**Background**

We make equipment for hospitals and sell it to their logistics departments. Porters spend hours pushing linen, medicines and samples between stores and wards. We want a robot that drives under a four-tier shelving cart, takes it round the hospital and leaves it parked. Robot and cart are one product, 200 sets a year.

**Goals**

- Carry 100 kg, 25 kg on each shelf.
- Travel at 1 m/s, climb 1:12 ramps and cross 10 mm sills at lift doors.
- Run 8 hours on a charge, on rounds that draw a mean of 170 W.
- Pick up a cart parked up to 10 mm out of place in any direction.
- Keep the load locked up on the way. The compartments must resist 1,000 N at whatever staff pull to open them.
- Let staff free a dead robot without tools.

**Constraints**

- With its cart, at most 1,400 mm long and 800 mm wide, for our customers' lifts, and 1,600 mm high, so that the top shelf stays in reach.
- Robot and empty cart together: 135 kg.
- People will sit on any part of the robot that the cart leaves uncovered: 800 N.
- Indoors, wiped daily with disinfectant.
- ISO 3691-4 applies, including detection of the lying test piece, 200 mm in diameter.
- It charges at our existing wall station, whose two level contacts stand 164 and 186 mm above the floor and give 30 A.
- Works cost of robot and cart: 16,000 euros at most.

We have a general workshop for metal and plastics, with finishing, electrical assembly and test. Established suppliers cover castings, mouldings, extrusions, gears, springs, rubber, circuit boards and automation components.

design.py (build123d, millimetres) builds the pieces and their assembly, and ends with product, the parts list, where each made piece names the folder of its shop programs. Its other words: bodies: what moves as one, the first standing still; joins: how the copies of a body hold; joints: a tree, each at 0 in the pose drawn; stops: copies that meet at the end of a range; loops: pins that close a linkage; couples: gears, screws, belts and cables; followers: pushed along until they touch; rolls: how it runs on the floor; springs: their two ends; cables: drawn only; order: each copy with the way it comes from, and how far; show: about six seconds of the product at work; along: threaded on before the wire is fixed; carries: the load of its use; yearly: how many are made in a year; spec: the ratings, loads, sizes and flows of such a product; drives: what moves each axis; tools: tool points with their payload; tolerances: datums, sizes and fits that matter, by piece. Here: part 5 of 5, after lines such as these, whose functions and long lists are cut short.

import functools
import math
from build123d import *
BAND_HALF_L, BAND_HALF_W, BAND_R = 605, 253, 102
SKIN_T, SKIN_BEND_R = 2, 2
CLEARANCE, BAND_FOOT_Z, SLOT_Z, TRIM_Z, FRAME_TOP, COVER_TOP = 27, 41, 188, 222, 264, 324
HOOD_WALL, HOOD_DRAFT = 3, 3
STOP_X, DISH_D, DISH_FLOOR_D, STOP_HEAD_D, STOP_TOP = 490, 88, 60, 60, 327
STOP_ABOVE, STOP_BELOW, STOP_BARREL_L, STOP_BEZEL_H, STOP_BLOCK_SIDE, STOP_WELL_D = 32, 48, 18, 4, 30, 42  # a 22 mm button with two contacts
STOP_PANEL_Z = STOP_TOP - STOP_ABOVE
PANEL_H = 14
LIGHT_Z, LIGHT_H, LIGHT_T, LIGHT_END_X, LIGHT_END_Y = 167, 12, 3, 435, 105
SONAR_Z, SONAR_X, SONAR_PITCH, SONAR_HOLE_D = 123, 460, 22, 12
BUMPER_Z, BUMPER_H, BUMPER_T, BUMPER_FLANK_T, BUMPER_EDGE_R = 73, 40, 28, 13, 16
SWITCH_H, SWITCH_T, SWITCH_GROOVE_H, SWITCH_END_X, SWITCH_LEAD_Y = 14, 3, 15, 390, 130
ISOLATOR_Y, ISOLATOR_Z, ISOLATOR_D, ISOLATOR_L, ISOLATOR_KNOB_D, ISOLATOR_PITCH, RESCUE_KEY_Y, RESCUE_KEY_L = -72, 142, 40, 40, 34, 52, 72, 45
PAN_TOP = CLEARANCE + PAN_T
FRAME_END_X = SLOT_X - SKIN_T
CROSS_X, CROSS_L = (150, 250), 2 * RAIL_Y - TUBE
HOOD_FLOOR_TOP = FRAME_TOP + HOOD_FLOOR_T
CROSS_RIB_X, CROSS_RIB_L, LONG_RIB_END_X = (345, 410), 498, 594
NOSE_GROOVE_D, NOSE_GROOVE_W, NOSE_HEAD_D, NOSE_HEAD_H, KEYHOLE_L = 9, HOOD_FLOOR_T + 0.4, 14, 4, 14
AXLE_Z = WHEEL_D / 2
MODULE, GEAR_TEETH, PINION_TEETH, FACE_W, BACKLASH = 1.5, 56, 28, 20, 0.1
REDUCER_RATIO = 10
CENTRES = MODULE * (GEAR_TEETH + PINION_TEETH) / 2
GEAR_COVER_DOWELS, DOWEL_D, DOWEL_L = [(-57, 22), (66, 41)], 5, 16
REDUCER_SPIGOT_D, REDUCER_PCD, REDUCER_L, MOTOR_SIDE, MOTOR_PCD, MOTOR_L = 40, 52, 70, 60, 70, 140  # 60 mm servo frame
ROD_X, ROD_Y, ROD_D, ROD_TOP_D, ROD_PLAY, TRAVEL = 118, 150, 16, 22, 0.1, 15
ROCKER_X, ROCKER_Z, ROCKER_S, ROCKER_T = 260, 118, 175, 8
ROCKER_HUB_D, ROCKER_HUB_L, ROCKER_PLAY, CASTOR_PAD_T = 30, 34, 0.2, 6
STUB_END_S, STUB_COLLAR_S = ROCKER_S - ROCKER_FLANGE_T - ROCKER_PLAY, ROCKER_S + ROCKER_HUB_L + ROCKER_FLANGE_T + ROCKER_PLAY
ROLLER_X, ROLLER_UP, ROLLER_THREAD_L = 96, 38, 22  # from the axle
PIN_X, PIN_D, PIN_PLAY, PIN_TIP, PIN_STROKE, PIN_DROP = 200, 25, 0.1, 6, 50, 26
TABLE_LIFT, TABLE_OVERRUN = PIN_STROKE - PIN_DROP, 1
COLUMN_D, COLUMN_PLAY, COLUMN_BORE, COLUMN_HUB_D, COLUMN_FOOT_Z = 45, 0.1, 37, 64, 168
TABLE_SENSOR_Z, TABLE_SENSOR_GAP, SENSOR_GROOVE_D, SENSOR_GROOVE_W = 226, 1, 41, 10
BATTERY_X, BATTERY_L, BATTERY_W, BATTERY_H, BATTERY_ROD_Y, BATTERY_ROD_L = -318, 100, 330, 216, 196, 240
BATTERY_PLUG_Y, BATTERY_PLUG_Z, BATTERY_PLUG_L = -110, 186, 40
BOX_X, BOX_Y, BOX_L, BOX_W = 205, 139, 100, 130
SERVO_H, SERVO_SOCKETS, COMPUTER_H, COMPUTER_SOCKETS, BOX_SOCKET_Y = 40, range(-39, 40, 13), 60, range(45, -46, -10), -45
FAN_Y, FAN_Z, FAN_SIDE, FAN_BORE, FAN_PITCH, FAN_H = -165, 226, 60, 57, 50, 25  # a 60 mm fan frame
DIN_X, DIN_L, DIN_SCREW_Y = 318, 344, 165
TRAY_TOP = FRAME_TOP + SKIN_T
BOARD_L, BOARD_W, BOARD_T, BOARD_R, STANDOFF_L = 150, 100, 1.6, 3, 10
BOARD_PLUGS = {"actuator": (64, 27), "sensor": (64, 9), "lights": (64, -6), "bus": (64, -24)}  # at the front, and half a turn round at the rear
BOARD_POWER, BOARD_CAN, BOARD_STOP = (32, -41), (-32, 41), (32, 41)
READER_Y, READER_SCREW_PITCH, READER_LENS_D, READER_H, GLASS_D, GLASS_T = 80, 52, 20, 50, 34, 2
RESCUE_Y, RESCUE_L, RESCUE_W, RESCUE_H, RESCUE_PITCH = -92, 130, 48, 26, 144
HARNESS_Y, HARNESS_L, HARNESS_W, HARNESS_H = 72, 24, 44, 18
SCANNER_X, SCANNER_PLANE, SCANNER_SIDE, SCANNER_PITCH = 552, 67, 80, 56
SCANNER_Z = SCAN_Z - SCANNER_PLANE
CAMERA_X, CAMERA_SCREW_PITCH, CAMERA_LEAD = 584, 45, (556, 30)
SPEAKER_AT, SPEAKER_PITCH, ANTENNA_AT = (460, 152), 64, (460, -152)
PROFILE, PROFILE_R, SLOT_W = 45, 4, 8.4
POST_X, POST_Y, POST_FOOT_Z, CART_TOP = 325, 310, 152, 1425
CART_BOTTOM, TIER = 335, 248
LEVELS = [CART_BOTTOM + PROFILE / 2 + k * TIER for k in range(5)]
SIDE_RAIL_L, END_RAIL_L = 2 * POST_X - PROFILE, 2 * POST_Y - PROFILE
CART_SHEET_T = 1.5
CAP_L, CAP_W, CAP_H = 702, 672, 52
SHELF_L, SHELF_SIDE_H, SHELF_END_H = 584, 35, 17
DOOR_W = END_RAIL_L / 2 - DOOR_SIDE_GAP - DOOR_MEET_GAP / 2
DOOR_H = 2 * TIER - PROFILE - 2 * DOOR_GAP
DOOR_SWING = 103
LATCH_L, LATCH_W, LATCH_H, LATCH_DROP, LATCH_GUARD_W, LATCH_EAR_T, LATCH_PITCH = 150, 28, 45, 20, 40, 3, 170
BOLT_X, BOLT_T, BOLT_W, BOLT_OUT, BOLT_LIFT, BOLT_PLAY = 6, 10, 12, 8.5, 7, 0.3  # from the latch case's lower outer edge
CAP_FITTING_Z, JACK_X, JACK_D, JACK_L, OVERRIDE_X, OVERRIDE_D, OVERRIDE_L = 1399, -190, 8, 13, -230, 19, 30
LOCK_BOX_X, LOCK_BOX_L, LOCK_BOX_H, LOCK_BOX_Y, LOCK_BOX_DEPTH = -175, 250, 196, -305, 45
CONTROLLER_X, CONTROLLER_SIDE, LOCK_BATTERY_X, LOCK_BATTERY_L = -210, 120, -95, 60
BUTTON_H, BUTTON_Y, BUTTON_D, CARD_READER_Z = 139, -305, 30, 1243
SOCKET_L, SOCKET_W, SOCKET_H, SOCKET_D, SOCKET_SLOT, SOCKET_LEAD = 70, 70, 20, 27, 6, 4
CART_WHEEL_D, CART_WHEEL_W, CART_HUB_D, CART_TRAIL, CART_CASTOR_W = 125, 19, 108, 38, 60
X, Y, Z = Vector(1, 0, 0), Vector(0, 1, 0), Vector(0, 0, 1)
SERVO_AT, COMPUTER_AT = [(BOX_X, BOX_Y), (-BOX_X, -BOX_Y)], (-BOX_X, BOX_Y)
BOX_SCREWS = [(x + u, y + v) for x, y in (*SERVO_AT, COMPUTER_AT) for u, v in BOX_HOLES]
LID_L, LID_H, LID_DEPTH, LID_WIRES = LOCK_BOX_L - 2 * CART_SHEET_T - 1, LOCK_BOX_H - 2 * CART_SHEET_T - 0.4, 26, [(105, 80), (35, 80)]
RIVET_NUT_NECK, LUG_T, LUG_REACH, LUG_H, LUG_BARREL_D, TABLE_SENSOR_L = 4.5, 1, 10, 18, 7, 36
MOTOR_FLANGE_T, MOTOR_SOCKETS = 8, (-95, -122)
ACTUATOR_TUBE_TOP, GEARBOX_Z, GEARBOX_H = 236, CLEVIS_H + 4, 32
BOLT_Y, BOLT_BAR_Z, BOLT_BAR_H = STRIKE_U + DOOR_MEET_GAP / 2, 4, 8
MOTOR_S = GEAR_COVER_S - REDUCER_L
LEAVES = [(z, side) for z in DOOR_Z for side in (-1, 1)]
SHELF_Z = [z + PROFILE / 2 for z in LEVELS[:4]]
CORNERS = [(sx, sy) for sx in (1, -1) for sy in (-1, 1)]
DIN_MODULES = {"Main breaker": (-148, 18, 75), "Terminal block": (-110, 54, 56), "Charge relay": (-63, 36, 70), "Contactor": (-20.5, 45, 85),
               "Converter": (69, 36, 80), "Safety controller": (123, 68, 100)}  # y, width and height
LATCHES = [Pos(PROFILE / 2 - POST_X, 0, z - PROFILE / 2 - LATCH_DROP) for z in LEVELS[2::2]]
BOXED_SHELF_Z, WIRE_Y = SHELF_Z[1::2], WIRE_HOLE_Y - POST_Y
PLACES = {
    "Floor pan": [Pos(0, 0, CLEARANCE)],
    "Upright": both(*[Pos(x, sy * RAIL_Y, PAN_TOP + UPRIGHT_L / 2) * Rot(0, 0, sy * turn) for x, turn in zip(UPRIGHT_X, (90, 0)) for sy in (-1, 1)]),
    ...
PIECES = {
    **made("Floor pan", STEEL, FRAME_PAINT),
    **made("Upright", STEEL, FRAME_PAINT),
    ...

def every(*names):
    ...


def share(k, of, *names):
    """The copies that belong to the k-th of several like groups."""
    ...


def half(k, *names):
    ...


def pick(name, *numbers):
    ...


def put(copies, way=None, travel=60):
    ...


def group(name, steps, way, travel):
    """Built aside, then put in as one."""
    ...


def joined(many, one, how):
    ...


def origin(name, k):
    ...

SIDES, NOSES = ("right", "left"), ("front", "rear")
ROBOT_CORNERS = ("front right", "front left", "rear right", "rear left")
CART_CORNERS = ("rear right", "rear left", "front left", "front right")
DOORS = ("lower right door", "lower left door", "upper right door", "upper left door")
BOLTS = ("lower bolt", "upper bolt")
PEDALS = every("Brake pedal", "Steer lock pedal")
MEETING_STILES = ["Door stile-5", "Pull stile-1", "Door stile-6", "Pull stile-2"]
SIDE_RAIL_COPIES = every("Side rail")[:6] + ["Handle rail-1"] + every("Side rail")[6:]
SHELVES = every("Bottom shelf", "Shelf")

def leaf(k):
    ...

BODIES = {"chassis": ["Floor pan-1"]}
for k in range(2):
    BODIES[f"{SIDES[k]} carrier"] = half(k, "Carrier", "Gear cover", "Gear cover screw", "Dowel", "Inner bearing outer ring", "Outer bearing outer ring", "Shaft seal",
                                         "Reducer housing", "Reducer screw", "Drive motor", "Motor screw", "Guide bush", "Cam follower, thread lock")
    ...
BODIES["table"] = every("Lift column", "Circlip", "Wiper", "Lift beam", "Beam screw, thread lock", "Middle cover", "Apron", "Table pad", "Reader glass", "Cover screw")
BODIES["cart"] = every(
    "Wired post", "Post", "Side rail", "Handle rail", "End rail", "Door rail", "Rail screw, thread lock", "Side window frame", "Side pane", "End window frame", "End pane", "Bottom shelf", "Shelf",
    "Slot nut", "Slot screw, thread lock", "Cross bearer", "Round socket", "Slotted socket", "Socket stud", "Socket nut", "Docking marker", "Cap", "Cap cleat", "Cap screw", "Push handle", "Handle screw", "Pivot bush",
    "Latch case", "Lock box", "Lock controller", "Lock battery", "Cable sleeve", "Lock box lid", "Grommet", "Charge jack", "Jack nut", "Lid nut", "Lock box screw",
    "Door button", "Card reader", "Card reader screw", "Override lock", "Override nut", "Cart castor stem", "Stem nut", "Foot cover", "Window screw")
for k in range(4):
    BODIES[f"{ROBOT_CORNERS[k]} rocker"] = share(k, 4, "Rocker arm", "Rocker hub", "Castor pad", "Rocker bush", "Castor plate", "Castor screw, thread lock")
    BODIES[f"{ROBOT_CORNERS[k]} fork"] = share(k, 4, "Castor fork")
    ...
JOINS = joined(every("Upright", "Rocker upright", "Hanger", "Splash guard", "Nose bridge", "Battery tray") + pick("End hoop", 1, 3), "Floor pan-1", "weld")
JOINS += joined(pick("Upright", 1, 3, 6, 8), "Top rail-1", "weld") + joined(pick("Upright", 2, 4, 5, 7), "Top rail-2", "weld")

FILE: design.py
JOINS += [join for rail_copy in every("Top rail") for join in joined(every("Cross member"), rail_copy, "weld")]
JOINS += [[boss, f"Cross member-{n}", "weld"] for boss, n in zip(every("Frame boss"), (1, 3, 1, 1, 2, 2, 3, 1, 3, 3, 4, 4))]
JOINS += [[*pair, "weld"] for pair in zip(every("Hanger"), every("Cross member"))] + joined(every("Pan nut M4", "Pan nut M5", "Pan nut M6"), "Floor pan-1", "press")
RIVETED_TUBES = ["Upright-1", "Upright-1", "Top rail-1", "Upright-6", "Upright-6", "Top rail-1", "Upright-5", "Upright-5", "Top rail-2", "Upright-2", "Upright-2", "Top rail-2",
                 *pick("Cross member", 1, 1, 3, 3), *pick("Upright", 3, 4), *pick("Top rail", 2, 2, 1, 1, 1, 1, 2, 2)]
JOINS += [[*pair, "crimp"] for pair in zip(every("Rivet nut M4", "Rivet nut M5"), RIVETED_TUBES)]
JOINS += joined(every("Apron", "Table pad", "Reader glass"), "Middle cover-1", "glue")
JOINS += [[copy, rail_copy, "rests"] for names, rails in ((("Side window frame", "Side pane"), SIDE_RAIL_COPIES[:8:2] + SIDE_RAIL_COPIES[1:8:2]), (("End window frame", "End pane"), every("End rail")))
          for name in names for copy, rail_copy in zip(every(name), rails)]
JOINS += joined(every(*DIN_MODULES), "DIN rail-1", "clamp") + joined(every("Standoff", "Tray nut"), "Board tray-1", "press")
JOINS += joined(every("Levelling stud"), "Nose bridge-1", "press") + [["Battery plug-1", "Battery-1", "clamp"], ["Filter cover-1", "Filter guard-1", "snap"]]
JOINS += joined(every("Band nut"), "Rear band-1", "press") + [["Rear trim-1", "Rear band-1", "glue"], ["Docking marker-1", "Bottom shelf-1", "glue"]]
JOINS += joined(pick("Cable sleeve", 1, 2), "Wired post-1", "press") + [["Cable sleeve-3", "Wired post-2", "press"]] + joined(every("Cap cleat"), "Cap-1", "weld")
JOINS += [[*pair, "glue"] for pair in zip(every("Foot cover"), every("Wired post", "Post"))]
JOINS += joined(every("Door button"), "Wired post-1", "glue") + joined(pick("Pivot bush", 1, 2), "Door rail-1", "press")
JOINS += joined(pick("Pivot bush", 3, 4, 5, 6), "Door rail-2", "press") + joined(pick("Pivot bush", 7, 8), "Door rail-3", "press")
for k in range(2):
    n = k + 1
    JOINS += [join for hoop in half(k, "End hoop") for join in joined(half(k, "Upright")[2:], hoop, "weld")]
    JOINS += joined(half(k, "End hoop", "Splash guard"), f"Nose bridge-{n}", "weld") + [[f"Splash guard-{n}", f"End hoop-{2 * n - 1}", "weld"]]
    JOINS += joined(half(k, "Socket stud"), f"Cross bearer-{n}", "press") + [[f"Stop contact block-{n}", f"Stop button body-{n}", "clamp"]]
    JOINS += [[f"Glide strip-{n}", f"Side trim-{n}", "glue"], [f"Harness socket-{n}", f"Cross member-{2 * n}", "glue"]]
    JOINS += joined(half(k, "Guide bush", "Dowel", "Shaft seal", "Outer bearing outer ring"), f"Carrier-{n}", "press")
    JOINS += joined(half(k, "Inner bearing inner ring", "Outer bearing inner ring"), f"Wheel shaft-{n}", "press")
    JOINS += [[f"Tyre-{n}", f"Wheel hub-{n}", "overmould"], [f"Cross pin-{n}", f"Actuator rod-{n}", "press"]] + joined(half(k, "Well nut"), f"Wheel well-{n}", "press")
    JOINS += [[buffer, f"Guide rod-{2 * k + j % 2 + 1}", "press"] for j, buffer in enumerate(half(k, "Buffer"))]
    JOINS += joined(half(k, "Column bush"), f"Pin housing-{n}", "press") + [[f"Wiper-{n}", f"Lift column-{n}", "press"], [f"Circlip-{n}", f"Lift column-{n}", "snap"]]
    JOINS += joined(half(k, "Light strip", "Ultrasonic sensor", "Bumper"), ("Front band-1", "Rear band-1")[k], "glue") + [[f"Bumper switch-{n}", f"Bumper-{n}", "glue"]]
    JOINS += [[*pair, "glue"] for pair in zip(half(k, "Light diffuser"), half(k, "Light strip"))]
    JOINS += joined(half(k, "Hood post", "Hood cross rib", "Hood long rib", "Hood nose rib", "Control panel", "Seam seal"), f"Hood-{n}", "glue") + [[f"Antenna-{n}", f"Hood floor-{n}", "glue"]]
    JOINS += joined(half(k, "Hood long rib"), f"Hood cross rib-{2 * n}", "glue")
    JOINS += joined(half(k, "Lid nut"), f"Lock box lid-{n}", "press") + joined(half(k, "Lock controller", "Lock battery"), f"Lock box-{n}", "glue")
for k in range(4):
    n = k + 1
    JOINS += joined([f"Stub axle-{n}", f"Top rail-{k % 2 + 1}"], f"Rocker upright-{n}", "weld") + joined(share(k, 4, "Rocker hub", "Castor pad"), f"Rocker arm-{n}", "weld")
    JOINS += joined(share(k, 4, "Rocker bush"), f"Rocker hub-{n}", "press")


def joint(name, kind, on, moves, at, axis, span=None, **more):
    return {"name": name, "type": kind, "on": on, "moves": moves, "at": list(at), "axis": list(axis), **({"range": span} if span else {}), **more}


CLEAR_OF_ROBOT = COVER_TOP + 40
PINS_DOWN, PINS_UP = ({f"{nose} pin lift": at for nose in NOSES} for at in (-PIN_DROP, TABLE_LIFT))
JOINTS, STOPS, LOOPS, COUPLES, SPRINGS, DRIVES = [], [], [], [], [], []
for k, (side, nose) in enumerate(zip(SIDES, NOSES)):
    n, carrier = k + 1, f"{side} carrier"
    JOINTS += [
        joint(f"{side} suspension", "slide", "chassis", carrier, origin("Guide bush", 2 * k), Z, [-TRAVEL, TRAVEL]),
        joint(f"{side} wheel", "hinge", carrier, f"{side} wheel", origin("Outer bearing inner ring", k), Y),
        joint(f"{side} pinion", "hinge", carrier, f"{side} pinion", origin("Reducer output", k), Y),
        joint(f"{side} rotor", "hinge", carrier, f"{side} rotor", origin("Motor rotor", k), Y),
        joint(f"{nose} pin lift", "slide", "chassis", f"{nose} pin", (origin("Pin actuator", k)[0], 0, ACTUATOR_TUBE_TOP), Z, [-PIN_DROP, TABLE_LIFT],
              **({"after": {"front pin lift": TABLE_LIFT}} if k else {}))]
    STOPS += [{"joint": f"{side} suspension", "at": TRAVEL, "between": [f"Guide bush-{2 * k + 1}", f"Buffer-{4 * k + 1}"]},
              {"joint": f"{side} suspension", "at": -TRAVEL, "between": [f"Carrier-{n}", f"Buffer-{4 * k + 3}"]}]
    COUPLES += [{"follows": f"{side} pinion", "drive": f"{side} wheel", "ratio": -GEAR_TEETH / PINION_TEETH, "between": [f"Pinion-{n}", f"Wheel gear-{n}"]},
                {"follows": f"{side} rotor", "drive": f"{side} pinion", "ratio": REDUCER_RATIO, "between": [f"Reducer input-{n}", f"Reducer output-{n}"], "unit": True}]
    SPRINGS += [{"copy": f"Suspension spring-{j + 1}", "from": [carrier, origin("Suspension spring", j)], "to": ["chassis", [*origin("Suspension spring", j)[:2], FRAME_TOP]]} for j in (2 * k, 2 * k + 1)]
    DRIVES += [{"joint": f"{side} wheel", "by": [f"Drive motor-{n}", f"Motor rotor-{n}"], "rated": 23, "peak": 60, "speed": 900, "brake": True},
               {"joint": f"{nose} pin lift", "by": [f"Pin actuator-{n}", f"Actuator rod-{n}"], "rated": 3000, "peak": 3000, "speed": 3, "brake": True}]
# The table rides on the collars of both pins, and carries the cart clear of the floor; either actuator alone can hold it loaded.
JOINTS += [joint("table", "slide", "chassis", "table", (PIN_X, 0, FRAME_TOP), Z, [0, TABLE_LIFT + TABLE_OVERRUN]),
           joint("cart", "slide", "chassis", "cart", (PIN_X, 0, CART_BOTTOM + SOCKET_H / 2), Z, [0, CLEAR_OF_ROBOT], comes_out=True)]
STOPS += [{"joint": "table", "at": at, "between": [copy, "Pin housing-1"]} for at, copy in ((0, "Lift column-1"), (TABLE_LIFT + TABLE_OVERRUN, "Circlip-1"))]
FOLLOWERS = [{"joint": "table", "between": ["Lift column-1", "Coupling pin-1"], "toward": -1}, {"joint": "cart", "between": ["Cross bearer-1", "Table pad-1"], "toward": -1}]
for k, bolt in enumerate(BOLTS):
    latch = half(k, "Latch case", "Latch bolt")
    JOINTS += [joint(bolt, "slide", "cart", bolt, (LATCHES[k] * Pos(BOLT_X + BOLT_T / 2, 0, BOLT_BAR_Z)).position, Z, [0, BOLT_LIFT])]
    STOPS += [{"joint": bolt, "at": at, "between": latch} for at in (0, BOLT_LIFT)]
    DRIVES += [{"joint": bolt, "by": latch, "rated": 15, "peak": 15, "speed": 35}]

for k, (sx, sy) in enumerate(CORNERS):
    rocker, fork, cart_fork, side = f"{ROBOT_CORNERS[k]} rocker", f"{ROBOT_CORNERS[k]} fork", f"cart {CART_CORNERS[k]} fork", LEAVES[k][1]
    LOOPS += [{"between": [rocker, f"{SIDES[k % 2]} carrier"], "type": "slot", "at": [sx * ROLLER_X, sy * (ROCKER_S + ROCKER_T / 2), AXLE_Z + ROLLER_UP], "axis": list(Y), "along": list(X)}]
    JOINTS += [
        joint(rocker, "hinge", "chassis", rocker, (sx * ROCKER_X, sy * (ROCKER_S + ROCKER_HUB_L / 2), ROCKER_Z), Y),
        joint(f"{ROBOT_CORNERS[k]} swivel", "hinge", rocker, fork, origin("Castor fork", k), Z),
        joint(f"{ROBOT_CORNERS[k]} castor wheel", "hinge", fork, f"{ROBOT_CORNERS[k]} castor wheel", origin("Castor wheel", k), Y),
        joint(f"cart {CART_CORNERS[k]} swivel", "hinge", "cart", cart_fork, (*origin("Cart castor stem", k)[:2], CART_WHEEL_D), Z, after={"cart": CLEAR_OF_ROBOT}),
        joint(f"cart {CART_CORNERS[k]} wheel", "hinge", cart_fork, f"cart {CART_CORNERS[k]} wheel", origin("Cart castor hubs", k), Y),
        joint(DOORS[k], "hinge", "cart", DOORS[k], origin("Pivot", 2 * k), Z * -side, [0, DOOR_SWING], holds_by="hand", after={BOLTS[k // 2]: BOLT_LIFT})]
    STOPS += [{"joint": DOORS[k], "at": 0, "between": [f"Strike-{k + 1}", f"Latch case-{k // 2 + 1}"]}]


def rocker_unit(k):
    """It comes in over the hoops, and slides outward onto its stub axle."""
    (sx, sy), bushes = CORNERS[k], share(k, 4, "Rocker bush")
    steps = [put(share(k, 4, "Rocker arm")), put(share(k, 4, "Rocker hub"), Y * sy, 15), put(share(k, 4, "Castor pad"), -Z, 15), put(bushes[:1], Y * -sy, 20), put(bushes[1:], Y * sy, 20)]
    name, off = f"{ROBOT_CORNERS[k]} rocker", STUB_COLLAR_S - STUB_END_S + 1
    return [{"group": name, "steps": steps}, {"put": [f"@{name}"], "path": [[0, -sy * off, 0], [0, 0, 30], [sx * BAND_HALF_L, 0, 0]]},
            *[{"put": [copy], "path": [[0, -sy * 25, 0], [sx * 40, 0, 0], [0, 0, FRAME_TOP]]} for copy in share(k, 4, "Rocker washer", "Rocker screw, thread lock")]]


def drive_module(k):
    out, inward, n = Y * (2 * k - 1), Y * (1 - 2 * k), k + 1
    rods, buffers = half(k, "Guide rod"), half(k, "Buffer")
    steps = [put(half(k, "Carrier")), put(half(k, "Guide bush"), Z, 80), put(half(k, "Dowel"), inward, 20),
             put(half(k, "Outer bearing inner ring", "Outer bearing outer ring"), inward, 50)]
    steps += group(f"shaft {n}", [put(half(k, "Wheel shaft")), put(half(k, "Gear key"), Z, 15), put(half(k, "Wheel gear"), inward, 45), put(half(k, "Gear spacer"), inward, 25),
                                  put(half(k, "Inner bearing inner ring", "Inner bearing outer ring"), inward, 20)], inward, 90)
    steps += group(f"gear motor {n}", [
        put(half(k, "Gear cover")), put(half(k, "Reducer housing", "Reducer input", "Reducer output"), inward, 50), put(half(k, "Reducer screw"), out, 50), put(half(k, "Pinion"), out, 30),
        put(half(k, "Pinion washer"), out, 10), put(half(k, "Pinion screw, thread lock"), out, 20), put(half(k, "Drive motor", "Motor rotor"), inward, 40),
        put(half(k, "Motor screw"), inward, 150)], inward, 60)
    steps += [put(half(k, "Gear cover screw"), inward, 230), put(half(k, "Shaft seal"), out, 45), put(half(k, "Hub key"), Z, 50), put(half(k, "Suspension spring"), Z, 20)]
    for j in range(2):
        steps += group(f"rod {n}{j + 1}", [put([rods[j]]), put([buffers[j]], -Z, 130)], Z, 245)
    steps += [put(buffers[2:], -Z, 20), put(half(k, "Spring bridge"), Z, 20), put(half(k, "Rod screw, thread lock")[:2], Z, 30)]
    well = [put(half(k, "Wheel well")), put(half(k, "Well nut"), Z, 10)]
    wheel = [put(half(k, "Wheel hub")), {"put": half(k, "Tyre"), "in_place": "poured"}]  # it is injected round the hub
    return [*group(f"{SIDES[k]} drive", steps, Z, 280), put(half(k, "Rod screw, thread lock")[2:], -Z, 25), put(half(k, "Cam follower, thread lock"), out, 35),
            *group(f"{SIDES[k]} well", well, out, 90), put(half(k, "Well screw, thread lock"), -Z, 15),
            *group(f"wheel {n}", wheel, out, 90), put(half(k, "Hub washer"), out, 25), put(half(k, "Hub screw, thread lock"), out, 40)]


def pin_unit(k):
    out = Y * (1 - 2 * k)
    pin = [put(half(k, "Actuator clevis")), put(half(k, "Pin actuator", "Actuator rod", "Actuator ball"), Z, 30), put(half(k, "Clevis bolt"), out, 50), put(half(k, "Clevis nut"), -out, 15),
           put(half(k, "Coupling pin"), Z, 30), put(half(k, "Cross pin"), out, 40)]
    guide = [put(half(k, "Pin housing")), *[put([bush], -Z, 80) for bush in half(k, "Column bush")], put(half(k, "Lift column"), Z, 120), put(half(k, "Circlip"), -Z, 15),
             put(half(k, "Wiper"), Z, 15)]
    return [*group(f"{NOSES[k]} pin", pin, Z, 250), put(half(k, "Actuator screw"), Z, 20), *group(f"{NOSES[k]} guide", guide, Z, 190), put(half(k, "Table sensor"), out, 20)]


def dressed_band(k):
    out = X * (1 - 2 * k)
    steps = [put([("Front band-1", "Rear band-1")[k]])]
    if k:
        steps += [put(every("Band nut"), X, 10), put(["Rear trim-1"], out, 300), put(["Charge plate-1"], out, 15), put(every("Charge plate screw"), out, 20),
                  put(every("Charge contact"), out, 10), put(every("Contact screw, thread lock"), out, 25), put(every("Contact bush"), X, 20),
                  put(every("Ring terminal"), X, 15), put(every("Terminal nut"), X, 15)]
    for j, corner in enumerate((Vector(1, 1, 0), Vector(1, -1, 0))):
        way = corner.normalized() * (1 - 2 * k)
        steps += [put([half(k, "Light strip")[j]], -way, 30), put([half(k, "Light diffuser")[j]], way, 30)]
    steps += [put([copy], -Plane(place).z_dir, 15) for copy, place in zip(half(k, "Ultrasonic sensor"), PLACES["Ultrasonic sensor"][4 * k:])]
    if not k:
        steps += [put(["Battery isolator-1"], -X, 30), put(every("Isolator screw"), X, 15), put(["Rescue key switch-1"], X, 50), put(["Ring nut-3"], -X, 50)]
    steps += [put(half(k, "Bumper"), out, 240), put(half(k, "Bumper switch"), out, 260)]
    return group(f"{NOSES[k]} band", steps, out, 620)


def dressed_hood(k):
    steps = [put(half(k, "Hood floor")), put(half(k, "Antenna"), Z, 15)]
    if not k:
        steps += [put(["Speaker-1"], Z, 15), put(every("Speaker screw"), -Z, 15), put(["Depth camera-1"], -Z, 15), put(every("Camera screw"), Z, 15)]
    steps += group(f"{NOSES[k]} hood shell", [put(half(k, "Hood")), put(half(k, "Hood post", "Hood cross rib"), -Z, 60), put(half(k, "Hood long rib"), -Z, 60),
                                              put(half(k, "Hood nose rib", "Control panel", "Seam seal"), -Z, 60), put(half(k, "Stop button seal"), Z, 35),
                                              put(half(k, "Stop button body", "Stop button head"), Z, 50), put([f"Ring nut-{k + 1}"], -Z, 40),
                                              put(half(k, "Stop contact block"), -Z, 25)], Z, 60)
    return [{"group": f"{NOSES[k]} hood", "steps": steps + [put(half(k, "Hood screw"), -Z, 20)]},
            {"put": [f"@{NOSES[k]} hood"], "path": [[KEYHOLE_L * (1 - 2 * k), 0, 0], [0, 0, 60]]}]


def door_leaf(k):
    stiles, screws, side = [f"Door stile-{k + 1}", MEETING_STILES[k]], pick("Door screw, thread lock", 2 * k + 1, 2 * k + 9, 2 * k + 2, 2 * k + 10), LEAVES[k][1]
    pivots = share(k, 4, "Pivot")
    steps = [put(share(k, 4, "Door bar")), put(stiles, Z, 20), put(pivots[:1], -Z, 15), put(screws[:2], -Z, 50), put(share(k, 4, "Door pane"), Z, DOOR_H),
             put(share(k, 4, "Door head"), Z, 20), put(pivots[1:], Z, 15), put(screws[2:], Z, 50), put(share(k, 4, "Strike"), X, 10), put(share(k, 4, "Strike screw"), X, 15)]
    if side > 0:
        steps += [put(half(k // 2, "Door pull"), -X, 20), put(half(k // 2, "Pull screw"), X, 35)]
    return group(DOORS[k], steps, Z, CART_TOP - LEVELS[k // 2 * 2])


def dressed_rail(copy, screws, along, nuts, more=()):
    """A rail with its end screws and slot nuts; the screw heads slide down the posts' slots and are tightened through the key holes."""
    steps = [put([copy]), *[put([nut], along * (2 * (j % 2) - 1), 300) for j, nut in enumerate(nuts)], *more]
    return steps + [put([f"Rail screw, thread lock-{n + 1}"], Plane(PLACES["Rail screw, thread lock"][n]).z_dir, 25) for n in screws]


def slot_fixings(j):
    """The numbers of a side rail's slot nuts and screws, the inner pair first."""
    return ([2 * j + 17, 2 * j + 18] if j < 2 else []) + ([2 * j + 1, 2 * j + 2] if j < 8 else [])


def cross_bearer(k):
    block_copy = every("Round socket", "Slotted socket")[k]
    return group(f"{NOSES[k]} bearer", [put(half(k, "Cross bearer")), put(half(k, "Socket stud"), -Z, 35), put([block_copy], Z, 40), put(half(k, "Socket nut"), Z, 30)], -Z, 50)


def side_rail(j):
    handle = [put(["Push handle-1"], -Y, 20), put(every("Handle screw"), Y, 60)] if SIDE_RAIL_COPIES[j] == "Handle rail-1" else []
    return dressed_rail(SIDE_RAIL_COPIES[j], (2 * j, 2 * j + 1), X, pick("Slot nut", *slot_fixings(j)), handle)


def deck(k):
    """A shelf between its two side rails, with its lock box."""
    steps = [put([SHELVES[k]])] + ([] if k else [put(["Docking marker-1"], -Z, 40), *cross_bearer(0), *cross_bearer(1)])
    for j, out in ((2 * k, -Y), (2 * k + 1, Y)):
        steps += group(f"side rail {j + 1}", side_rail(j), out, 20) + [put(pick("Slot screw, thread lock", *slot_fixings(j)), -out, 15)]
    if k % 2:
        j = k // 2
        steps += group(f"lock box {j + 1}", [put(half(j, "Lock box")), put(half(j, "Grommet")[:1], -X, 10), put(half(j, "Lock controller", "Lock battery"), Y, 50),
                                             *group(f"lid {j + 1}", [put(half(j, "Lock box lid")), put(half(j, "Lid nut"), Z, 10), put(half(j, "Grommet")[1:], Y, 10)], Y, 35)], Z, 20)
        steps += [put(half(j, "Lock box screw"), -Z, 40)]
    return steps


def cap_fixing(k):
    sx, sy = CORNERS[k]
    return {"put": share(k, 4, "Cap screw"), "path": [[0, -sy * 80, 0], [-sx * POST_X, 0, 0], [0, 0, -170], [-2 * POST_X, 0, 0]],
            "aside": {copy: [-DOOR_W, LEAVES[j][1] * END_RAIL_L, 0] for j in (2, 3) for copy in leaf(j)}}


def cart_castor(k):
    castor = share(k, 4, "Cart castor stem", "Cart castor body", "Cart castor hubs", "Cart castor tread") + [PEDALS[k]]
    return group(f"cart castor {k + 1}", [put(castor), put(share(k, 4, "Stem nut"), Z, 35)], -Z, 35)


def cart_level(k):
    drop = CART_TOP - LEVELS[k] + PROFILE
    steps = group(f"end rail {k + 1}", dressed_rail(f"End rail-{k + 1}", (20 + 2 * k, 21 + 2 * k), Y, []), Z, drop)
    if k % 2 == 0:
        fixings = (k + 19, k + 20) if k else ()
        below = [put(pick("Pivot bush", 2 * k - 1, 2 * k), -Z, 15), put(half(k // 2 - 1, "Latch case", "Latch bolt"), X, 15), put(pick("Slot screw, thread lock", *fixings), X, 15)] if k else []
        above = [put(pick("Pivot bush", 2 * k + 1, 2 * k + 2), Z, 15)] if k < 4 else []
        steps += group(f"door rail {k // 2 + 1}", dressed_rail(f"Door rail-{k // 2 + 1}", (30 + k, 31 + k), Y, pick("Slot nut", *fixings), below + above), Z, drop)
    if k == 4:
        return steps + group("side rail 9", side_rail(8), Z, drop) + group("side rail 10", side_rail(9), Z, drop)
    steps += group(f"deck {k + 1}", deck(k), Z, drop)
    steps += [put(pick("Side window frame", k + 1, k + 5), Z, drop), put(pick("Side pane", k + 1, k + 5), Z, drop)]
    steps += group(f"end window {k + 1}", [put(share(k, 4, "End window frame")), put(share(k, 4, "End pane"), -X, 15), put(share(k, 4, "Window screw"), -X, 15)], Z, drop)
    return steps + door_leaf(k - 1) + door_leaf(k) if k % 2 else steps


ORDER = [put(["Floor pan-1"]), put(every("Pan nut M4", "Pan nut M5", "Pan nut M6"), -Z, 10), put(every("Splash guard"), Z, 20),
         *group("front nose bridge", [put(["Nose bridge-1"]), put(every("Levelling stud"), -Z, 50)], Z, 100), put(["Nose bridge-2"], Z, 100), put(["Battery tray-1"], Z, 100),
         put(every("Upright", "Rocker upright", "Hanger"), Z, 100), *[put(every("Stub axle")[k::2], Y * (1 - 2 * k), 30) for k in range(2)],
         *[put(half(k, "End hoop"), X * (1 - 2 * k), 300) for k in range(2)], put(every("Top rail"), Z, 20), put(every("Cross member"), Z, 30), put(every("Frame boss"), Z, 30)]
ORDER += [put(every("Rivet nut M4")[a:b], way, 15) for a, b, way in ((0, 6, -Y), (6, 12, Y), (12, 16, Z), (16, 18, X))] + [put(every("Rivet nut M5"), Z, 15)]
ORDER += [{"put": [copy], "path": [[0, 0, 10], [-x, 0, 0], [0, 0, FRAME_TOP]]}
          for copy, (x, _) in zip(every("Servo drive", "Computer"), [*SERVO_AT, COMPUTER_AT])]
ORDER += [put([copy], Z, 40) for copy in every("Equipment screw")[:len(BOX_SCREWS)]] + [step for k in range(4) for step in rocker_unit(k)]
ORDER += [put(share(k, 4, "Castor plate", "Castor fork", "Castor wheel"), -Z, 90) for k in range(4)] + [put(every("Castor screw, thread lock"), -Z, 15)]
ORDER += group("switchgear", [put(["DIN rail-1"]), *[put([copy], Y, DIN_L) for copy in every(*DIN_MODULES)]], Z, 260) + [put(every("Equipment screw")[len(BOX_SCREWS):], Z, 35)]
ORDER += [*drive_module(0), *drive_module(1), *pin_unit(0), *pin_unit(1), put(every("Frame screw"), Z, 60)]
ORDER += [put(every("Battery rod, thread lock"), Z, 20), put(["Battery-1"], Z, 240), put(["Battery clamp-1"], Z, 30), put(every("Battery nut"), Z, 20), put(["Battery plug-1"], -X, 15)]
ORDER += group("tray", [put(["Board tray-1"]), put(every("Standoff", "Tray nut"), -Z, 15), put(["IO board-1", "Cart reader-1", "Rescue unit-1"], Z, 20),
                        put(every("Board screw", "Reader screw", "Rescue unit screw"), Z, 15)], Z, 100)
ORDER += [put(every("Tray screw", "Harness socket"), Z, 15), put(every("Lift beam"), Z, 50), put(every("Beam screw, thread lock"), Z, 25)]
ORDER += [put(every("Levelling nut"), Z, 40), put(half(0, "Spherical washer"), Z, 40)]
ORDER += group("scanner", [put(["Scanner bracket-1"]), put(["Safety scanner-1"], Z, 15), put(every("Scanner screw"), -Z, 15)], Z, 40)
ORDER += [put(half(1, "Spherical washer"), Z, 30), put(every("Bracket nut"), Z, 30), put(every("Nose post"), Z, 20), put(every("Nose post screw"), -Z, 20)]
ORDER += group("slot floor", [put(["Slot floor-1"]), put(["Filter guard-1"], X, 10), put(every("Fan screw"), X, 45), put(["Fan-1"], -X, 40), put(every("Fan nut"), -X, 15)], Z, 100)
ORDER += [put(every("Slot floor screw"), X, 15)]
ORDER += [*dressed_band(0), *dressed_band(1), *[put(half(k, name), Y * (2 * k - 1), 20) for k in range(2) for name in ("Side trim", "Side screw", "Glide strip")]]
ORDER += [*dressed_hood(0), *dressed_hood(1), put(every("Hood floor screw"), Z, 20), put(["Fan filter-1"], X, 20), put(["Filter cover-1"], X, 20)]
ORDER += group("table cover", [put(["Middle cover-1"]), put(every("Apron", "Reader glass"), -Z, 20), put(every("Table pad"), Z, 10)], Z, 310) + [put(every("Cover screw"), Z, 15)]
ORDER += group("cart", [
    put(every("Wired post", "Post")), *[step for k in range(5) for step in cart_level(k)], put(pick("Slot nut", 26), Z, 220), put(pick("Slot nut", 25), Z, 180),
    put(pick("Cable sleeve", 1, 2), -X, 50), put(["Cable sleeve-3"], X, 50), put(["Card reader-1"], X, 15), put(every("Card reader screw"), X, 30), put(every("Door button"), -X, 15),
    *group("cap", [put(["Cap-1"]), put(every("Cap cleat"), -Z, 60), put(every("Charge jack", "Override lock"), Y, 35), put(every("Jack nut", "Override nut"), -Y, 35)], Z, 60),
    *[cap_fixing(k) for k in range(4)], *[step for k in range(4) for step in cart_castor(k)], put(half(0, "Foot cover"), -Y, 50), put(half(1, "Foot cover"), Y, 50)], Z, 400)


# Supply rails
#   Pack, 25.6 V 100 A: battery, main breaker 63 A, isolator in the nose, fused terminal block, in single 10 mm2 cores.
#   Charging, 30 A: contacts, charge relay, pack side of the isolator. The pack's BMS enables the relay, and tells the computer its charge by CAN.
#   Drives, 25.6 V 2 x 20 A, limited to 2 x 40 A: plus from the terminal block through both contactors, minus straight from it, in single 10 mm2 cores.
#   Control, 25.6 V 8 A: terminal block to converter, safety controller, IO board, fan and rescue unit. The drives' logic is fed by their safety cables.
#   12 V 5 A: converter to computer. 5 V 1 A: IO board to sonars, keypads and potentiometers.
#   Rescue, 25.6 V 3 A: the rescue unit's own pack. With the robot dead, the key switch in the nose releases both brakes, or lowers both pins.
#   12 V on the cart: a battery in each lock box, for three weeks; both are charged through their controllers from the jack in the cap.
# Drivers and inputs:
#   Each wheel motor and its brake: its servo drive, by the motor cable; its encoder: the same drive, by the encoder cable.
#   Each pin actuator: a 2 A bridge of the IO board, fed through the stop loop, by way of the rescue unit's relays; its potentiometer gives the board the pin's height.
#   Table sensors, lights, sonars and keypads: the board's plugs at that end.
#   Stop button, reset button and bumper switch of each end: the safety controller, through that end's harness socket. It holds both contactor coils and the stop loop.
#   Each drive's safety cable: stop request, STO and a copy of its encoder. The controller holds 0.1 m/s astern and while docking, and 7 degrees a second
#   in spot turns; only then may the computer choose the scanner's narrow field, which passes between the cart's posts.
#   From 0.1 m/s the laden robot stands 8 mm after a bumper trips; the foam behind the strip gives 12.
#   The scanner's safe outputs bring a ramped stop and then STO; buttons and bumpers also open the contactors until a reset. The brakes close at standstill.
#   Scanner data, depth camera, cart reader, antennas and speaker: the computer. CAN runs from the battery through the computer and both drives to the IO board.
#   Door buttons, latches with their door sensors, and card reader: the lock controllers. The key in the cap draws both bolts by Bowden cables.
def cable(d, *points, finish="black rubber", body="chassis", first=None):
    """A run through the points, with its corners rounded to three diameters or more; its first point may lie on another body."""
    points, radius = [Vector(p) for p in points], max(3.05 * d, 12)
    ways = [(b - a).normalized() for a, b in zip(points, points[1:])]
    through = [(points[0], ways[0])]
    for corner, before, after in zip(points[1:], ways, ways[1:]):
        back = radius * math.tan(math.radians(before.get_angle(after)) / 2)
        through += [(corner - before * back, before), (corner + after * back, after)]
    through += [(points[-1], ways[-1])]
    if first:
        del through[1]
    return {"d": d, "finish": finish, "through": [[first if first and not k else body, [round(v, 2) for v in at], [round(v, 3) for v in way]] for k, (at, way) in enumerate(through)]}


def over(point, z):
    return point[0], point[1], z


def arch(start, end, z):
    return start, over(start, z), over(end, z), end


def rise(start, z):
    return start, over(start, z)


def fall(z, end):
    return over(end, z), end


def at_end(k, *points):
    return [(x, y, z) if k == 0 else (-x, -y, z) for x, y, z in points]


HEAVY, LIGHT = 37, 28  # rows of terminals, from the DIN rail's middle
RED, GREY, YELLOW = "red rubber", "grey rubber", "yellow rubber"
RESCUE_LEAD_Z = TRAY_TOP + 16


def terminal(module, row, along):
    return DIN_X + row, origin(module.rstrip("2"), int(module[-1] == "2"))[1] + along, PAN_TOP + 50


def drive_socket(k, n, aside=0):
    return at_end(k, (BOX_X + SERVO_SOCKETS[n] + aside, BOX_Y + BOX_SOCKET_Y, PAN_TOP + SERVO_H + 6))[0]


def computer_socket(n):
    return COMPUTER_AT[0] + COMPUTER_SOCKETS[n], COMPUTER_AT[1] + BOX_SOCKET_Y, PAN_TOP + COMPUTER_H + 6


def board_plug(at, aside=0):
    return at[0], at[1] + aside, FRAME_TOP + STANDOFF_L + BOARD_T + 1


def battery_lead(aside, up=0):
    return BATTERY_X - BATTERY_L / 2 - BATTERY_PLUG_L, BATTERY_PLUG_Y + aside, BATTERY_PLUG_Z + up


def isolator_stud(up):
    return BAND_HALF_L - SKIN_T - ISOLATOR_L, ISOLATOR_Y - 6, ISOLATOR_Z + up


def harness(k, face, aside=0):
    return at_end(k, (CROSS_X[1] + face * HARNESS_L / 2, HARNESS_Y + aside, STOP_LEAD[2]))[0]


def rescue_end(way, aside):
    return way * RESCUE_L / 2, RESCUE_Y + aside, RESCUE_LEAD_Z


def rescue_top(x, aside):
    return x, RESCUE_Y + aside, TRAY_TOP + RESCUE_H


CHARGE_LUGS = [(p * Pos(LUG_REACH, 0, LUG_H)).position for p in PLACES["Ring terminal"]]
SCANNER_PLUG, HOOD_LEAD_Z = Vector(SCANNER_X - SCANNER_SIDE / 2 - 6, 0, SCANNER_Z + 25), HOOD_FLOOR_TOP + 4
STOP_LEAD, KEY_LEAD = (STOP_X - STOP_BLOCK_SIDE / 2 - 6, 0, STOP_PANEL_Z - STOP_BARREL_L), (BAND_HALF_L - RESCUE_KEY_L, RESCUE_KEY_Y, ISOLATOR_Z)
ACTUATOR_PLUGS = [(s * PIN_X, -s * 38, PAN_TOP + 128) for s in (1, -1)]
PANEL_PLUGS = [(568, s * 14, COVER_TOP - HOOD_WALL - PANEL_H) for s in (-1, 1)]
BUMPER_LEADS = [(s * (BAND_HALF_L + BUMPER_T - SWITCH_T), s * SWITCH_LEAD_Y, BUMPER_Z) for s in (1, -1)]
CABLES = [
    cable(7, battery_lead(-12), (-432, -122, 186), (-432, -208, 186), (130, -208, 186), *fall(186, terminal("Terminal block", -HEAVY, -21))),
    cable(7, battery_lead(12), (-444, -98, 186), (-444, -219, 186), (135, -219, 186), *fall(186, terminal("Main breaker", -HEAVY, 0)), finish=RED),
    cable(5, CHARGE_LUGS[0], CHARGE_LUGS[0] + X * 60, (-490, -150, 222), (-440, -212, 222), (130, -212, 222), *fall(222, terminal("Charge relay", -HEAVY, 10)), finish=RED),
    cable(5, CHARGE_LUGS[1], CHARGE_LUGS[1] + X * 60, (-470, -200, 210), (-400, -212, 210), (135, -212, 210), *fall(210, terminal("Charge relay", -HEAVY, -10))),
    cable(7, *rise(terminal("Main breaker", HEAVY, -2), 152), (510, -84, 152), (535, -78, 152), isolator_stud(10), finish=RED),
    cable(7, isolator_stud(-6), (520, -78, 136), (470, -84, 136), *fall(136, terminal("Terminal block", HEAVY, -12)), finish=RED),
    cable(7, *arch(terminal("Terminal block", HEAVY, 18), terminal("Contactor", HEAVY, -10), 106), finish=RED),
    cable(7, *arch(terminal("Contactor", HEAVY, 10), terminal("Contactor2", HEAVY, 10), 106), finish=RED),
    cable(5, *arch(terminal("Charge relay", LIGHT, 10), terminal("Main breaker", LIGHT, 2), 116), finish=RED),
    cable(5, *arch(terminal("Charge relay", LIGHT, -10), terminal("Terminal block", LIGHT, 0), 100)),
    cable(3, *arch(terminal("Safety controller", LIGHT, -28), terminal("Contactor2", LIGHT, 0), 100), finish=YELLOW),
    cable(3, *arch(terminal("Safety controller", LIGHT, -20), terminal("Contactor", LIGHT, 0), 110), finish=YELLOW),
    cable(4, *arch(terminal("Terminal block", -LIGHT, 22), terminal("Converter", -LIGHT, -8), 100)),
    cable(3, *arch(terminal("Terminal block", -LIGHT, 15), terminal("Safety controller", -LIGHT, -28), 108)),
    cable(3, *arch(terminal("Terminal block", -HEAVY, -11), (FRAME_END_X - FAN_H / 2, FAN_Y, FAN_Z - FAN_SIDE / 2), 165)),
    cable(5, SCANNER_PLUG + Y * 4, (430, 4, SCANNER_PLUG.Z), *fall(SCANNER_PLUG.Z, terminal("Safety controller", HEAVY, 0)), finish=YELLOW),
    cable(4, (-19, READER_Y + 14, 278), *fall(278, computer_socket(2)), finish=GREY),
    cable(4, (CAMERA_X - 12.5, CAMERA_LEAD[1], 251.5), (*CAMERA_LEAD, 251.5), (*CAMERA_LEAD, 284), (510, 75, 284), (400, 100, 284), (-150, 105, 284), *fall(284, computer_socket(3)), finish=GREY),
    cable(3, (SPEAKER_AT[0] - 15, SPEAKER_AT[1], 288), (370, SPEAKER_AT[1], 288), (345, SPEAKER_AT[1], 283), (290, SPEAKER_AT[1], 283), (260, 110, 291), (-150, 110, 291), *fall(291, computer_socket(4))),
    cable(3, (ANTENNA_AT[0] - 40, ANTENNA_AT[1], HOOD_LEAD_Z), (310, ANTENNA_AT[1], HOOD_LEAD_Z), (290, -85, 304), (280, 115, 296), (-150, 115, 296), *fall(296, computer_socket(5))),
    cable(3, (40 - ANTENNA_AT[0], -ANTENNA_AT[1], HOOD_LEAD_Z), (-228, -ANTENNA_AT[1], HOOD_LEAD_Z), (-228, -ANTENNA_AT[1], 200), *fall(150, computer_socket(6))),
    cable(3, (601, 8 - LIGHT_END_Y, LIGHT_Z), (601, LIGHT_END_Y - 8, LIGHT_Z)),
    cable(3, *[(-601, y, z) for y, z in ((8 - LIGHT_END_Y, LIGHT_Z), (-70, LIGHT_Z), (-50, 142), (50, 142), (70, LIGHT_Z), (LIGHT_END_Y - 8, LIGHT_Z))]),
    cable(7, *arch(terminal("Contactor2", -HEAVY, 12), drive_socket(0, 6), 102), finish=RED),
    cable(7, *rise(terminal("Terminal block", -HEAVY, 11), 102), (231, -15, 102), *fall(102, drive_socket(0, 5))),
    cable(7, *rise(terminal("Contactor2", -HEAVY, -12), 125), (190, 25, 125), (-244, -40, 125), *fall(125, drive_socket(1, 6)), finish=RED),
    cable(7, *rise(terminal("Terminal block", -HEAVY, -2), 148), (-205, -110, 148), *fall(148, drive_socket(1, 5))),
    cable(4, *arch(terminal("Terminal block", -LIGHT, -11), board_plug(BOARD_POWER), 291)),
    cable(3, *rise(terminal("Terminal block", -LIGHT, 4), RESCUE_LEAD_Z), (170, RESCUE_Y - 14, RESCUE_LEAD_Z), rescue_end(1, -14)),
    cable(5, *rise(terminal("Converter", -HEAVY, 8), 124), (80, 94, 124), *fall(124, computer_socket(0))),
    cable(4, *arch(terminal("Safety controller", -LIGHT, -18), board_plug(BOARD_STOP), 290), finish=YELLOW),
    cable(5, *rise(terminal("Safety controller", -LIGHT, -8), 220), *rise((221, HARNESS_Y, 220), STOP_LEAD[2]), harness(0, -1), finish=YELLOW),
    cable(5, *rise(terminal("Safety controller", -LIGHT, 2), 233), (135, 53, 233), *rise((-221, -HARNESS_Y, 233), STOP_LEAD[2]), harness(1, -1), finish=YELLOW),
    cable(5, *arch(terminal("Safety controller", -HEAVY, 10), drive_socket(0, 3), 96), finish=YELLOW),
    cable(5, *rise(terminal("Safety controller", -LIGHT, 18), 133), (230, 70, 133), (0, -5, 133), *fall(133, drive_socket(1, 3)), finish=YELLOW),
    cable(4, *rise(terminal("Safety controller", -LIGHT, 28), 124), (175, 103, 124), (-215, 103, 124), *fall(124, computer_socket(8)), finish=GREY),
    cable(5, SCANNER_PLUG - Y * 4, (450, -4, SCANNER_PLUG.Z), (-15, 53, SCANNER_PLUG.Z), *fall(SCANNER_PLUG.Z, computer_socket(1)), finish=GREY),
    cable(4, *rise(computer_socket(7), 109), (-220, -5, 109), *fall(109, drive_socket(1, 2, 2.5)), finish=GREY),
    cable(4, *rise(drive_socket(1, 2, -2.5), 140), (-175, -70, 140), (127, 27, 140), *fall(140, drive_socket(0, 2, -2.5)), finish=GREY),
    cable(4, *rise(drive_socket(0, 2, 2.5), 92), *rise((187, BOARD_CAN[1], 92), 301), *fall(301, board_plug(BOARD_CAN)), finish=GREY),
    cable(3, battery_lead(0, 7), (-421, BATTERY_PLUG_Y, 193), (-421, -70, 225), (-385, -70, 225), (-385, 180, 225), (-250, 180, 225), *fall(225, computer_socket(9)), finish=GREY),
    cable(3, battery_lead(0, -7), (-421, BATTERY_PLUG_Y, 179), (-421, BATTERY_PLUG_Y, 152), (-380, -175, 156), (-195, -175, 156), (-105, -123, 156), *fall(156, terminal("Charge relay", -HEAVY, 0)), finish=GREY),
    cable(5, *arch(board_plug(BOARD_PLUGS["actuator"]), rescue_top(20, 0), 308)),
    cable(5, *arch(*at_end(1, board_plug(BOARD_PLUGS["actuator"])), rescue_top(-20, 0), 308)),
    cable(5, rescue_end(1, 14), (80, RESCUE_Y + 14, RESCUE_LEAD_Z), *fall(RESCUE_LEAD_Z, ACTUATOR_PLUGS[0])),
    cable(5, rescue_end(-1, 14), (-80, RESCUE_Y + 14, RESCUE_LEAD_Z), (-130, 28, RESCUE_LEAD_Z), *fall(RESCUE_LEAD_Z, ACTUATOR_PLUGS[1])),
    cable(3, rescue_end(1, 5), (80, RESCUE_Y + 5, RESCUE_LEAD_Z), *fall(RESCUE_LEAD_Z, (170, -62, 88)), (170, 30, 88), *fall(88, drive_socket(0, 4))),
    cable(3, rescue_end(-1, 5), (-190, RESCUE_Y + 5, RESCUE_LEAD_Z), *fall(RESCUE_LEAD_Z, drive_socket(1, 4))),
    cable(3, KEY_LEAD, (400, RESCUE_KEY_Y, ISOLATOR_Z), *rise((285, RESCUE_Y - 5, ISOLATOR_Z), RESCUE_LEAD_Z), rescue_end(1, -5)),
    cable(3, BUMPER_LEADS[0], *rise((575, SWITCH_LEAD_Y, BUMPER_Z), 178), *rise((305, HARNESS_Y + 12, 178), STOP_LEAD[2]), harness(0, 1, 12), finish=YELLOW),
    cable(3, BUMPER_LEADS[1], *rise((-575, -SWITCH_LEAD_Y, BUMPER_Z), 130), *rise((-CAMERA_LEAD[0], -CAMERA_LEAD[1], 130), STOP_LEAD[2]), (-540, -HARNESS_Y - 12, STOP_LEAD[2]),
          harness(1, 1, 12), finish=YELLOW),
]
CORNER_SONAR = [(551.4, -230.6, SONAR_Z), (582.6, -199.4, SONAR_Z)]
for k, side in enumerate(SIDES):
    motor_plugs = at_end(k, *[(CENTRES, -MOTOR_S - z, AXLE_Z + MOTOR_SIDE / 2 + 6) for z in MOTOR_SOCKETS])
    sonar_link = [(SONAR_X + 22, -243, SONAR_Z), (539, -243, SONAR_Z), CORNER_SONAR[0]]
    CABLES += [
        cable(8, *arch(motor_plugs[0], drive_socket(k, 1), 190), finish="orange rubber", first=f"{side} carrier"),
        cable(5, *arch(motor_plugs[1], drive_socket(k, 0), 170), finish="green rubber", first=f"{side} carrier"),
        cable(3, *at_end(k, *rise(board_plug(BOARD_PLUGS["sensor"]), 296), (150, 76, 296), *fall(296, (PIN_X, 76, TABLE_SENSOR_Z)),
                         (PIN_X, COLUMN_D / 2 + TABLE_SENSOR_GAP + TABLE_SENSOR_L, TABLE_SENSOR_Z))),
        cable(3, *at_end(k, *rise(board_plug(BOARD_PLUGS["lights"]), 303), (130, -70, 303), *fall(303, (228, -201, 172)), (370, -201, 172), (400, -249, LIGHT_Z), (LIGHT_END_X - 8, -249, LIGHT_Z))),
        cable(3, *at_end(k, *rise(board_plug(BOARD_PLUGS["bus"], 3), 296), (130, -62, 296), (265, -62, 296), (290, -62, 282), (330, -80, 282), (PANEL_PLUGS[0][0], -80, 282), *fall(282, PANEL_PLUGS[0])), finish=GREY),
        cable(3, *at_end(k, *rise(board_plug(BOARD_PLUGS["bus"], -3), 303), (120, -85, 303), *fall(303, (215, -200, 150)), (260, -217, 150), (380, -217, 150), (412, -243, SONAR_Z), (SONAR_X - 22, -243, SONAR_Z)), finish=GREY),
        cable(4, *at_end(k, STOP_LEAD, (350, 0, STOP_LEAD[2]), (300, HARNESS_Y - 12, STOP_LEAD[2])), harness(k, 1, -12), finish=YELLOW),
        cable(3, *at_end(k, *rise(PANEL_PLUGS[1], 290), (PANEL_PLUGS[1][0], HARNESS_Y, 290), (400, HARNESS_Y, 290), (355, HARNESS_Y, STOP_LEAD[2])), harness(k, 1), finish=YELLOW),
        cable(3, *at_end(k, *sonar_link), finish=GREY),
        cable(3, *at_end(k, CORNER_SONAR[1], (594, -188, 118), (594, 188, 118), (CORNER_SONAR[1][0], -CORNER_SONAR[1][1], SONAR_Z)), finish=GREY),
        cable(3, *at_end(k, *[(x, -y, z) for x, y, z in sonar_link]), finish=GREY)]
(LID_WIRE_X, CHARGE_WIRE_X), CONTROLLER_TOP = (LOCK_BOX_X - u for u, _ in LID_WIRES), (LOCK_BOX_H + CONTROLLER_SIDE) / 2
DOOR_LANE_X, LATCH_LEAD_X = (PROFILE / 2 - POST_X - SHELF_L / 2) / 2, PROFILE / 2 - POST_X + 18  # between door rail and shelves; behind the latches' screws
JACK_LEADS = [(JACK_X + s * 1.5, CAP_W / 2 - JACK_L, CAP_FITTING_Z) for s in (-1, 1)]
OVERRIDE_LEADS = [(OVERRIDE_X + s * 4, CAP_W / 2 - OVERRIDE_L, CAP_FITTING_Z) for s in (-1, 1)]
for k, (z, latch) in enumerate(zip(BOXED_SHELF_Z, LATCHES)):
    out, level = z + CART_SHEET_T + LID_H / 2 + LID_WIRES[0][1], latch.position.Z + LATCH_DROP + 10
    CABLES += [cable(2, *[(x, WIRE_Y, z + LOCK_BOX_H / 2 + up) for x in (LOCK_BATTERY_X - LOCK_BATTERY_L / 2, CONTROLLER_X + CONTROLLER_SIDE / 2)], finish=colour, body="cart")
               for up, colour in ((3, RED), (-3, "black rubber"))]
    charge = [(JACK_LEADS[k][0], -225, CAP_FITTING_Z)] if k else [(JACK_LEADS[k][0], 150, CAP_FITTING_Z), *fall(CAP_FITTING_Z, (DOOR_LANE_X, -250, out + 30))]
    release = [(OVERRIDE_LEADS[k][0], 160, CAP_FITTING_Z)] if k else [(OVERRIDE_LEADS[k][0], 270, CAP_FITTING_Z), *fall(CAP_FITTING_Z, (DOOR_LANE_X, 270, level))]
    CABLES += [cable(2.5, JACK_LEADS[k], *charge, (CHARGE_WIRE_X, -225, out), *fall(out, (CHARGE_WIRE_X, WIRE_Y, z + CONTROLLER_TOP)), body="cart"),
               cable(4, OVERRIDE_LEADS[k], *release, (LATCH_LEAD_X, 160, level), (LATCH_LEAD_X, LATCH_L / 2, level), body="cart"),
               cable(2.5, (CONTROLLER_X - CONTROLLER_SIDE / 2, WIRE_Y, z + BUTTON_H), (-POST_X - PROFILE / 2, WIRE_Y, z + BUTTON_H), finish=GREY, body="cart"),
               cable(2.5, (-255, WIRE_Y, z + CONTROLLER_TOP), (-255, WIRE_Y, out - 1.5), (LID_WIRE_X, -278, out - 1.5), (LID_WIRE_X, -235, out - 1.5), (LATCH_LEAD_X, -190, level),
                     (LATCH_LEAD_X, -LATCH_L / 2, level), finish=GREY, body="cart")]
CABLES += [cable(2.5, (-240, WIRE_Y, z + CONTROLLER_TOP), (-240, WIRE_Y, out + 1.5), (LID_WIRE_X, -278, out + 1.5), (LID_WIRE_X, -240, out + 1.5), (-250, -240, LEVELS[4]), (-200, -284, LEVELS[4]),
                 (286, -284, LEVELS[4]), (286, -284, z + 170), (286, WIRE_Y, z + BUTTON_H), (POST_X + PROFILE / 2, WIRE_Y, z + BUTTON_H), finish=GREY, body="cart")]

product = {
    "name": "Hospital under-ride delivery robot with shelving cart",
    "yearly": 200,
    "pieces": PIECES,
    "bodies": BODIES,
    "joins": JOINS,
    "joints": JOINTS,
    "stops": STOPS,
    "loops": LOOPS,
    "couples": COUPLES,
    "followers": FOLLOWERS,
    "springs": SPRINGS,
    "drives": DRIVES,
    "rolls": {"along": [1, 0, 0], "wheels": [*[[f"{side} wheel", f"Tyre-{k + 1}"] for k, side in enumerate(SIDES)],
                                             *[[f"{corner} castor wheel", f"Castor wheel-{k + 1}"] for k, corner in enumerate(ROBOT_CORNERS)]]},
    "tools": [{"on": "Shelf-1", "at": [0, 0, SHELF_Z[1]], "payload_kg": 100}],
    "carries": [{"on": [copy], "newtons": 250} for copy in SHELVES],
    "cables": CABLES,
    "tolerances": {name: {"general": "ISO 2768-mK", "features": [{"at": [x, y, 5], "size": "H7", "position": 0.02} for x, y in GEAR_COVER_DOWELS]} for name in ("Carrier", "Gear cover")},
    "order": ORDER,
    "show": [{"move": PINS_UP, "seconds": 1},
             {"move": {"roll": 1000}, "seconds": 2},
             {"move": PINS_DOWN, "seconds": 1.5},
             {"move": {bolt: BOLT_LIFT for bolt in BOLTS}, "seconds": 0.3},
             {"move": {door: 95 for door in DOORS}, "seconds": 1.5}],
    "spec": {"size": [2 * (BAND_HALF_L + BUMPER_T), None, CART_TOP], "grams": 135000, "volts": 25.6, "watts": 170, "run_hours": 8,
             "loads": [{"on": "Hood-1", "newtons": 800, "way": [0, 0, -1], "at": [sum(CROSS_RIB_X) / 2, 0, COVER_TOP]}]},
}
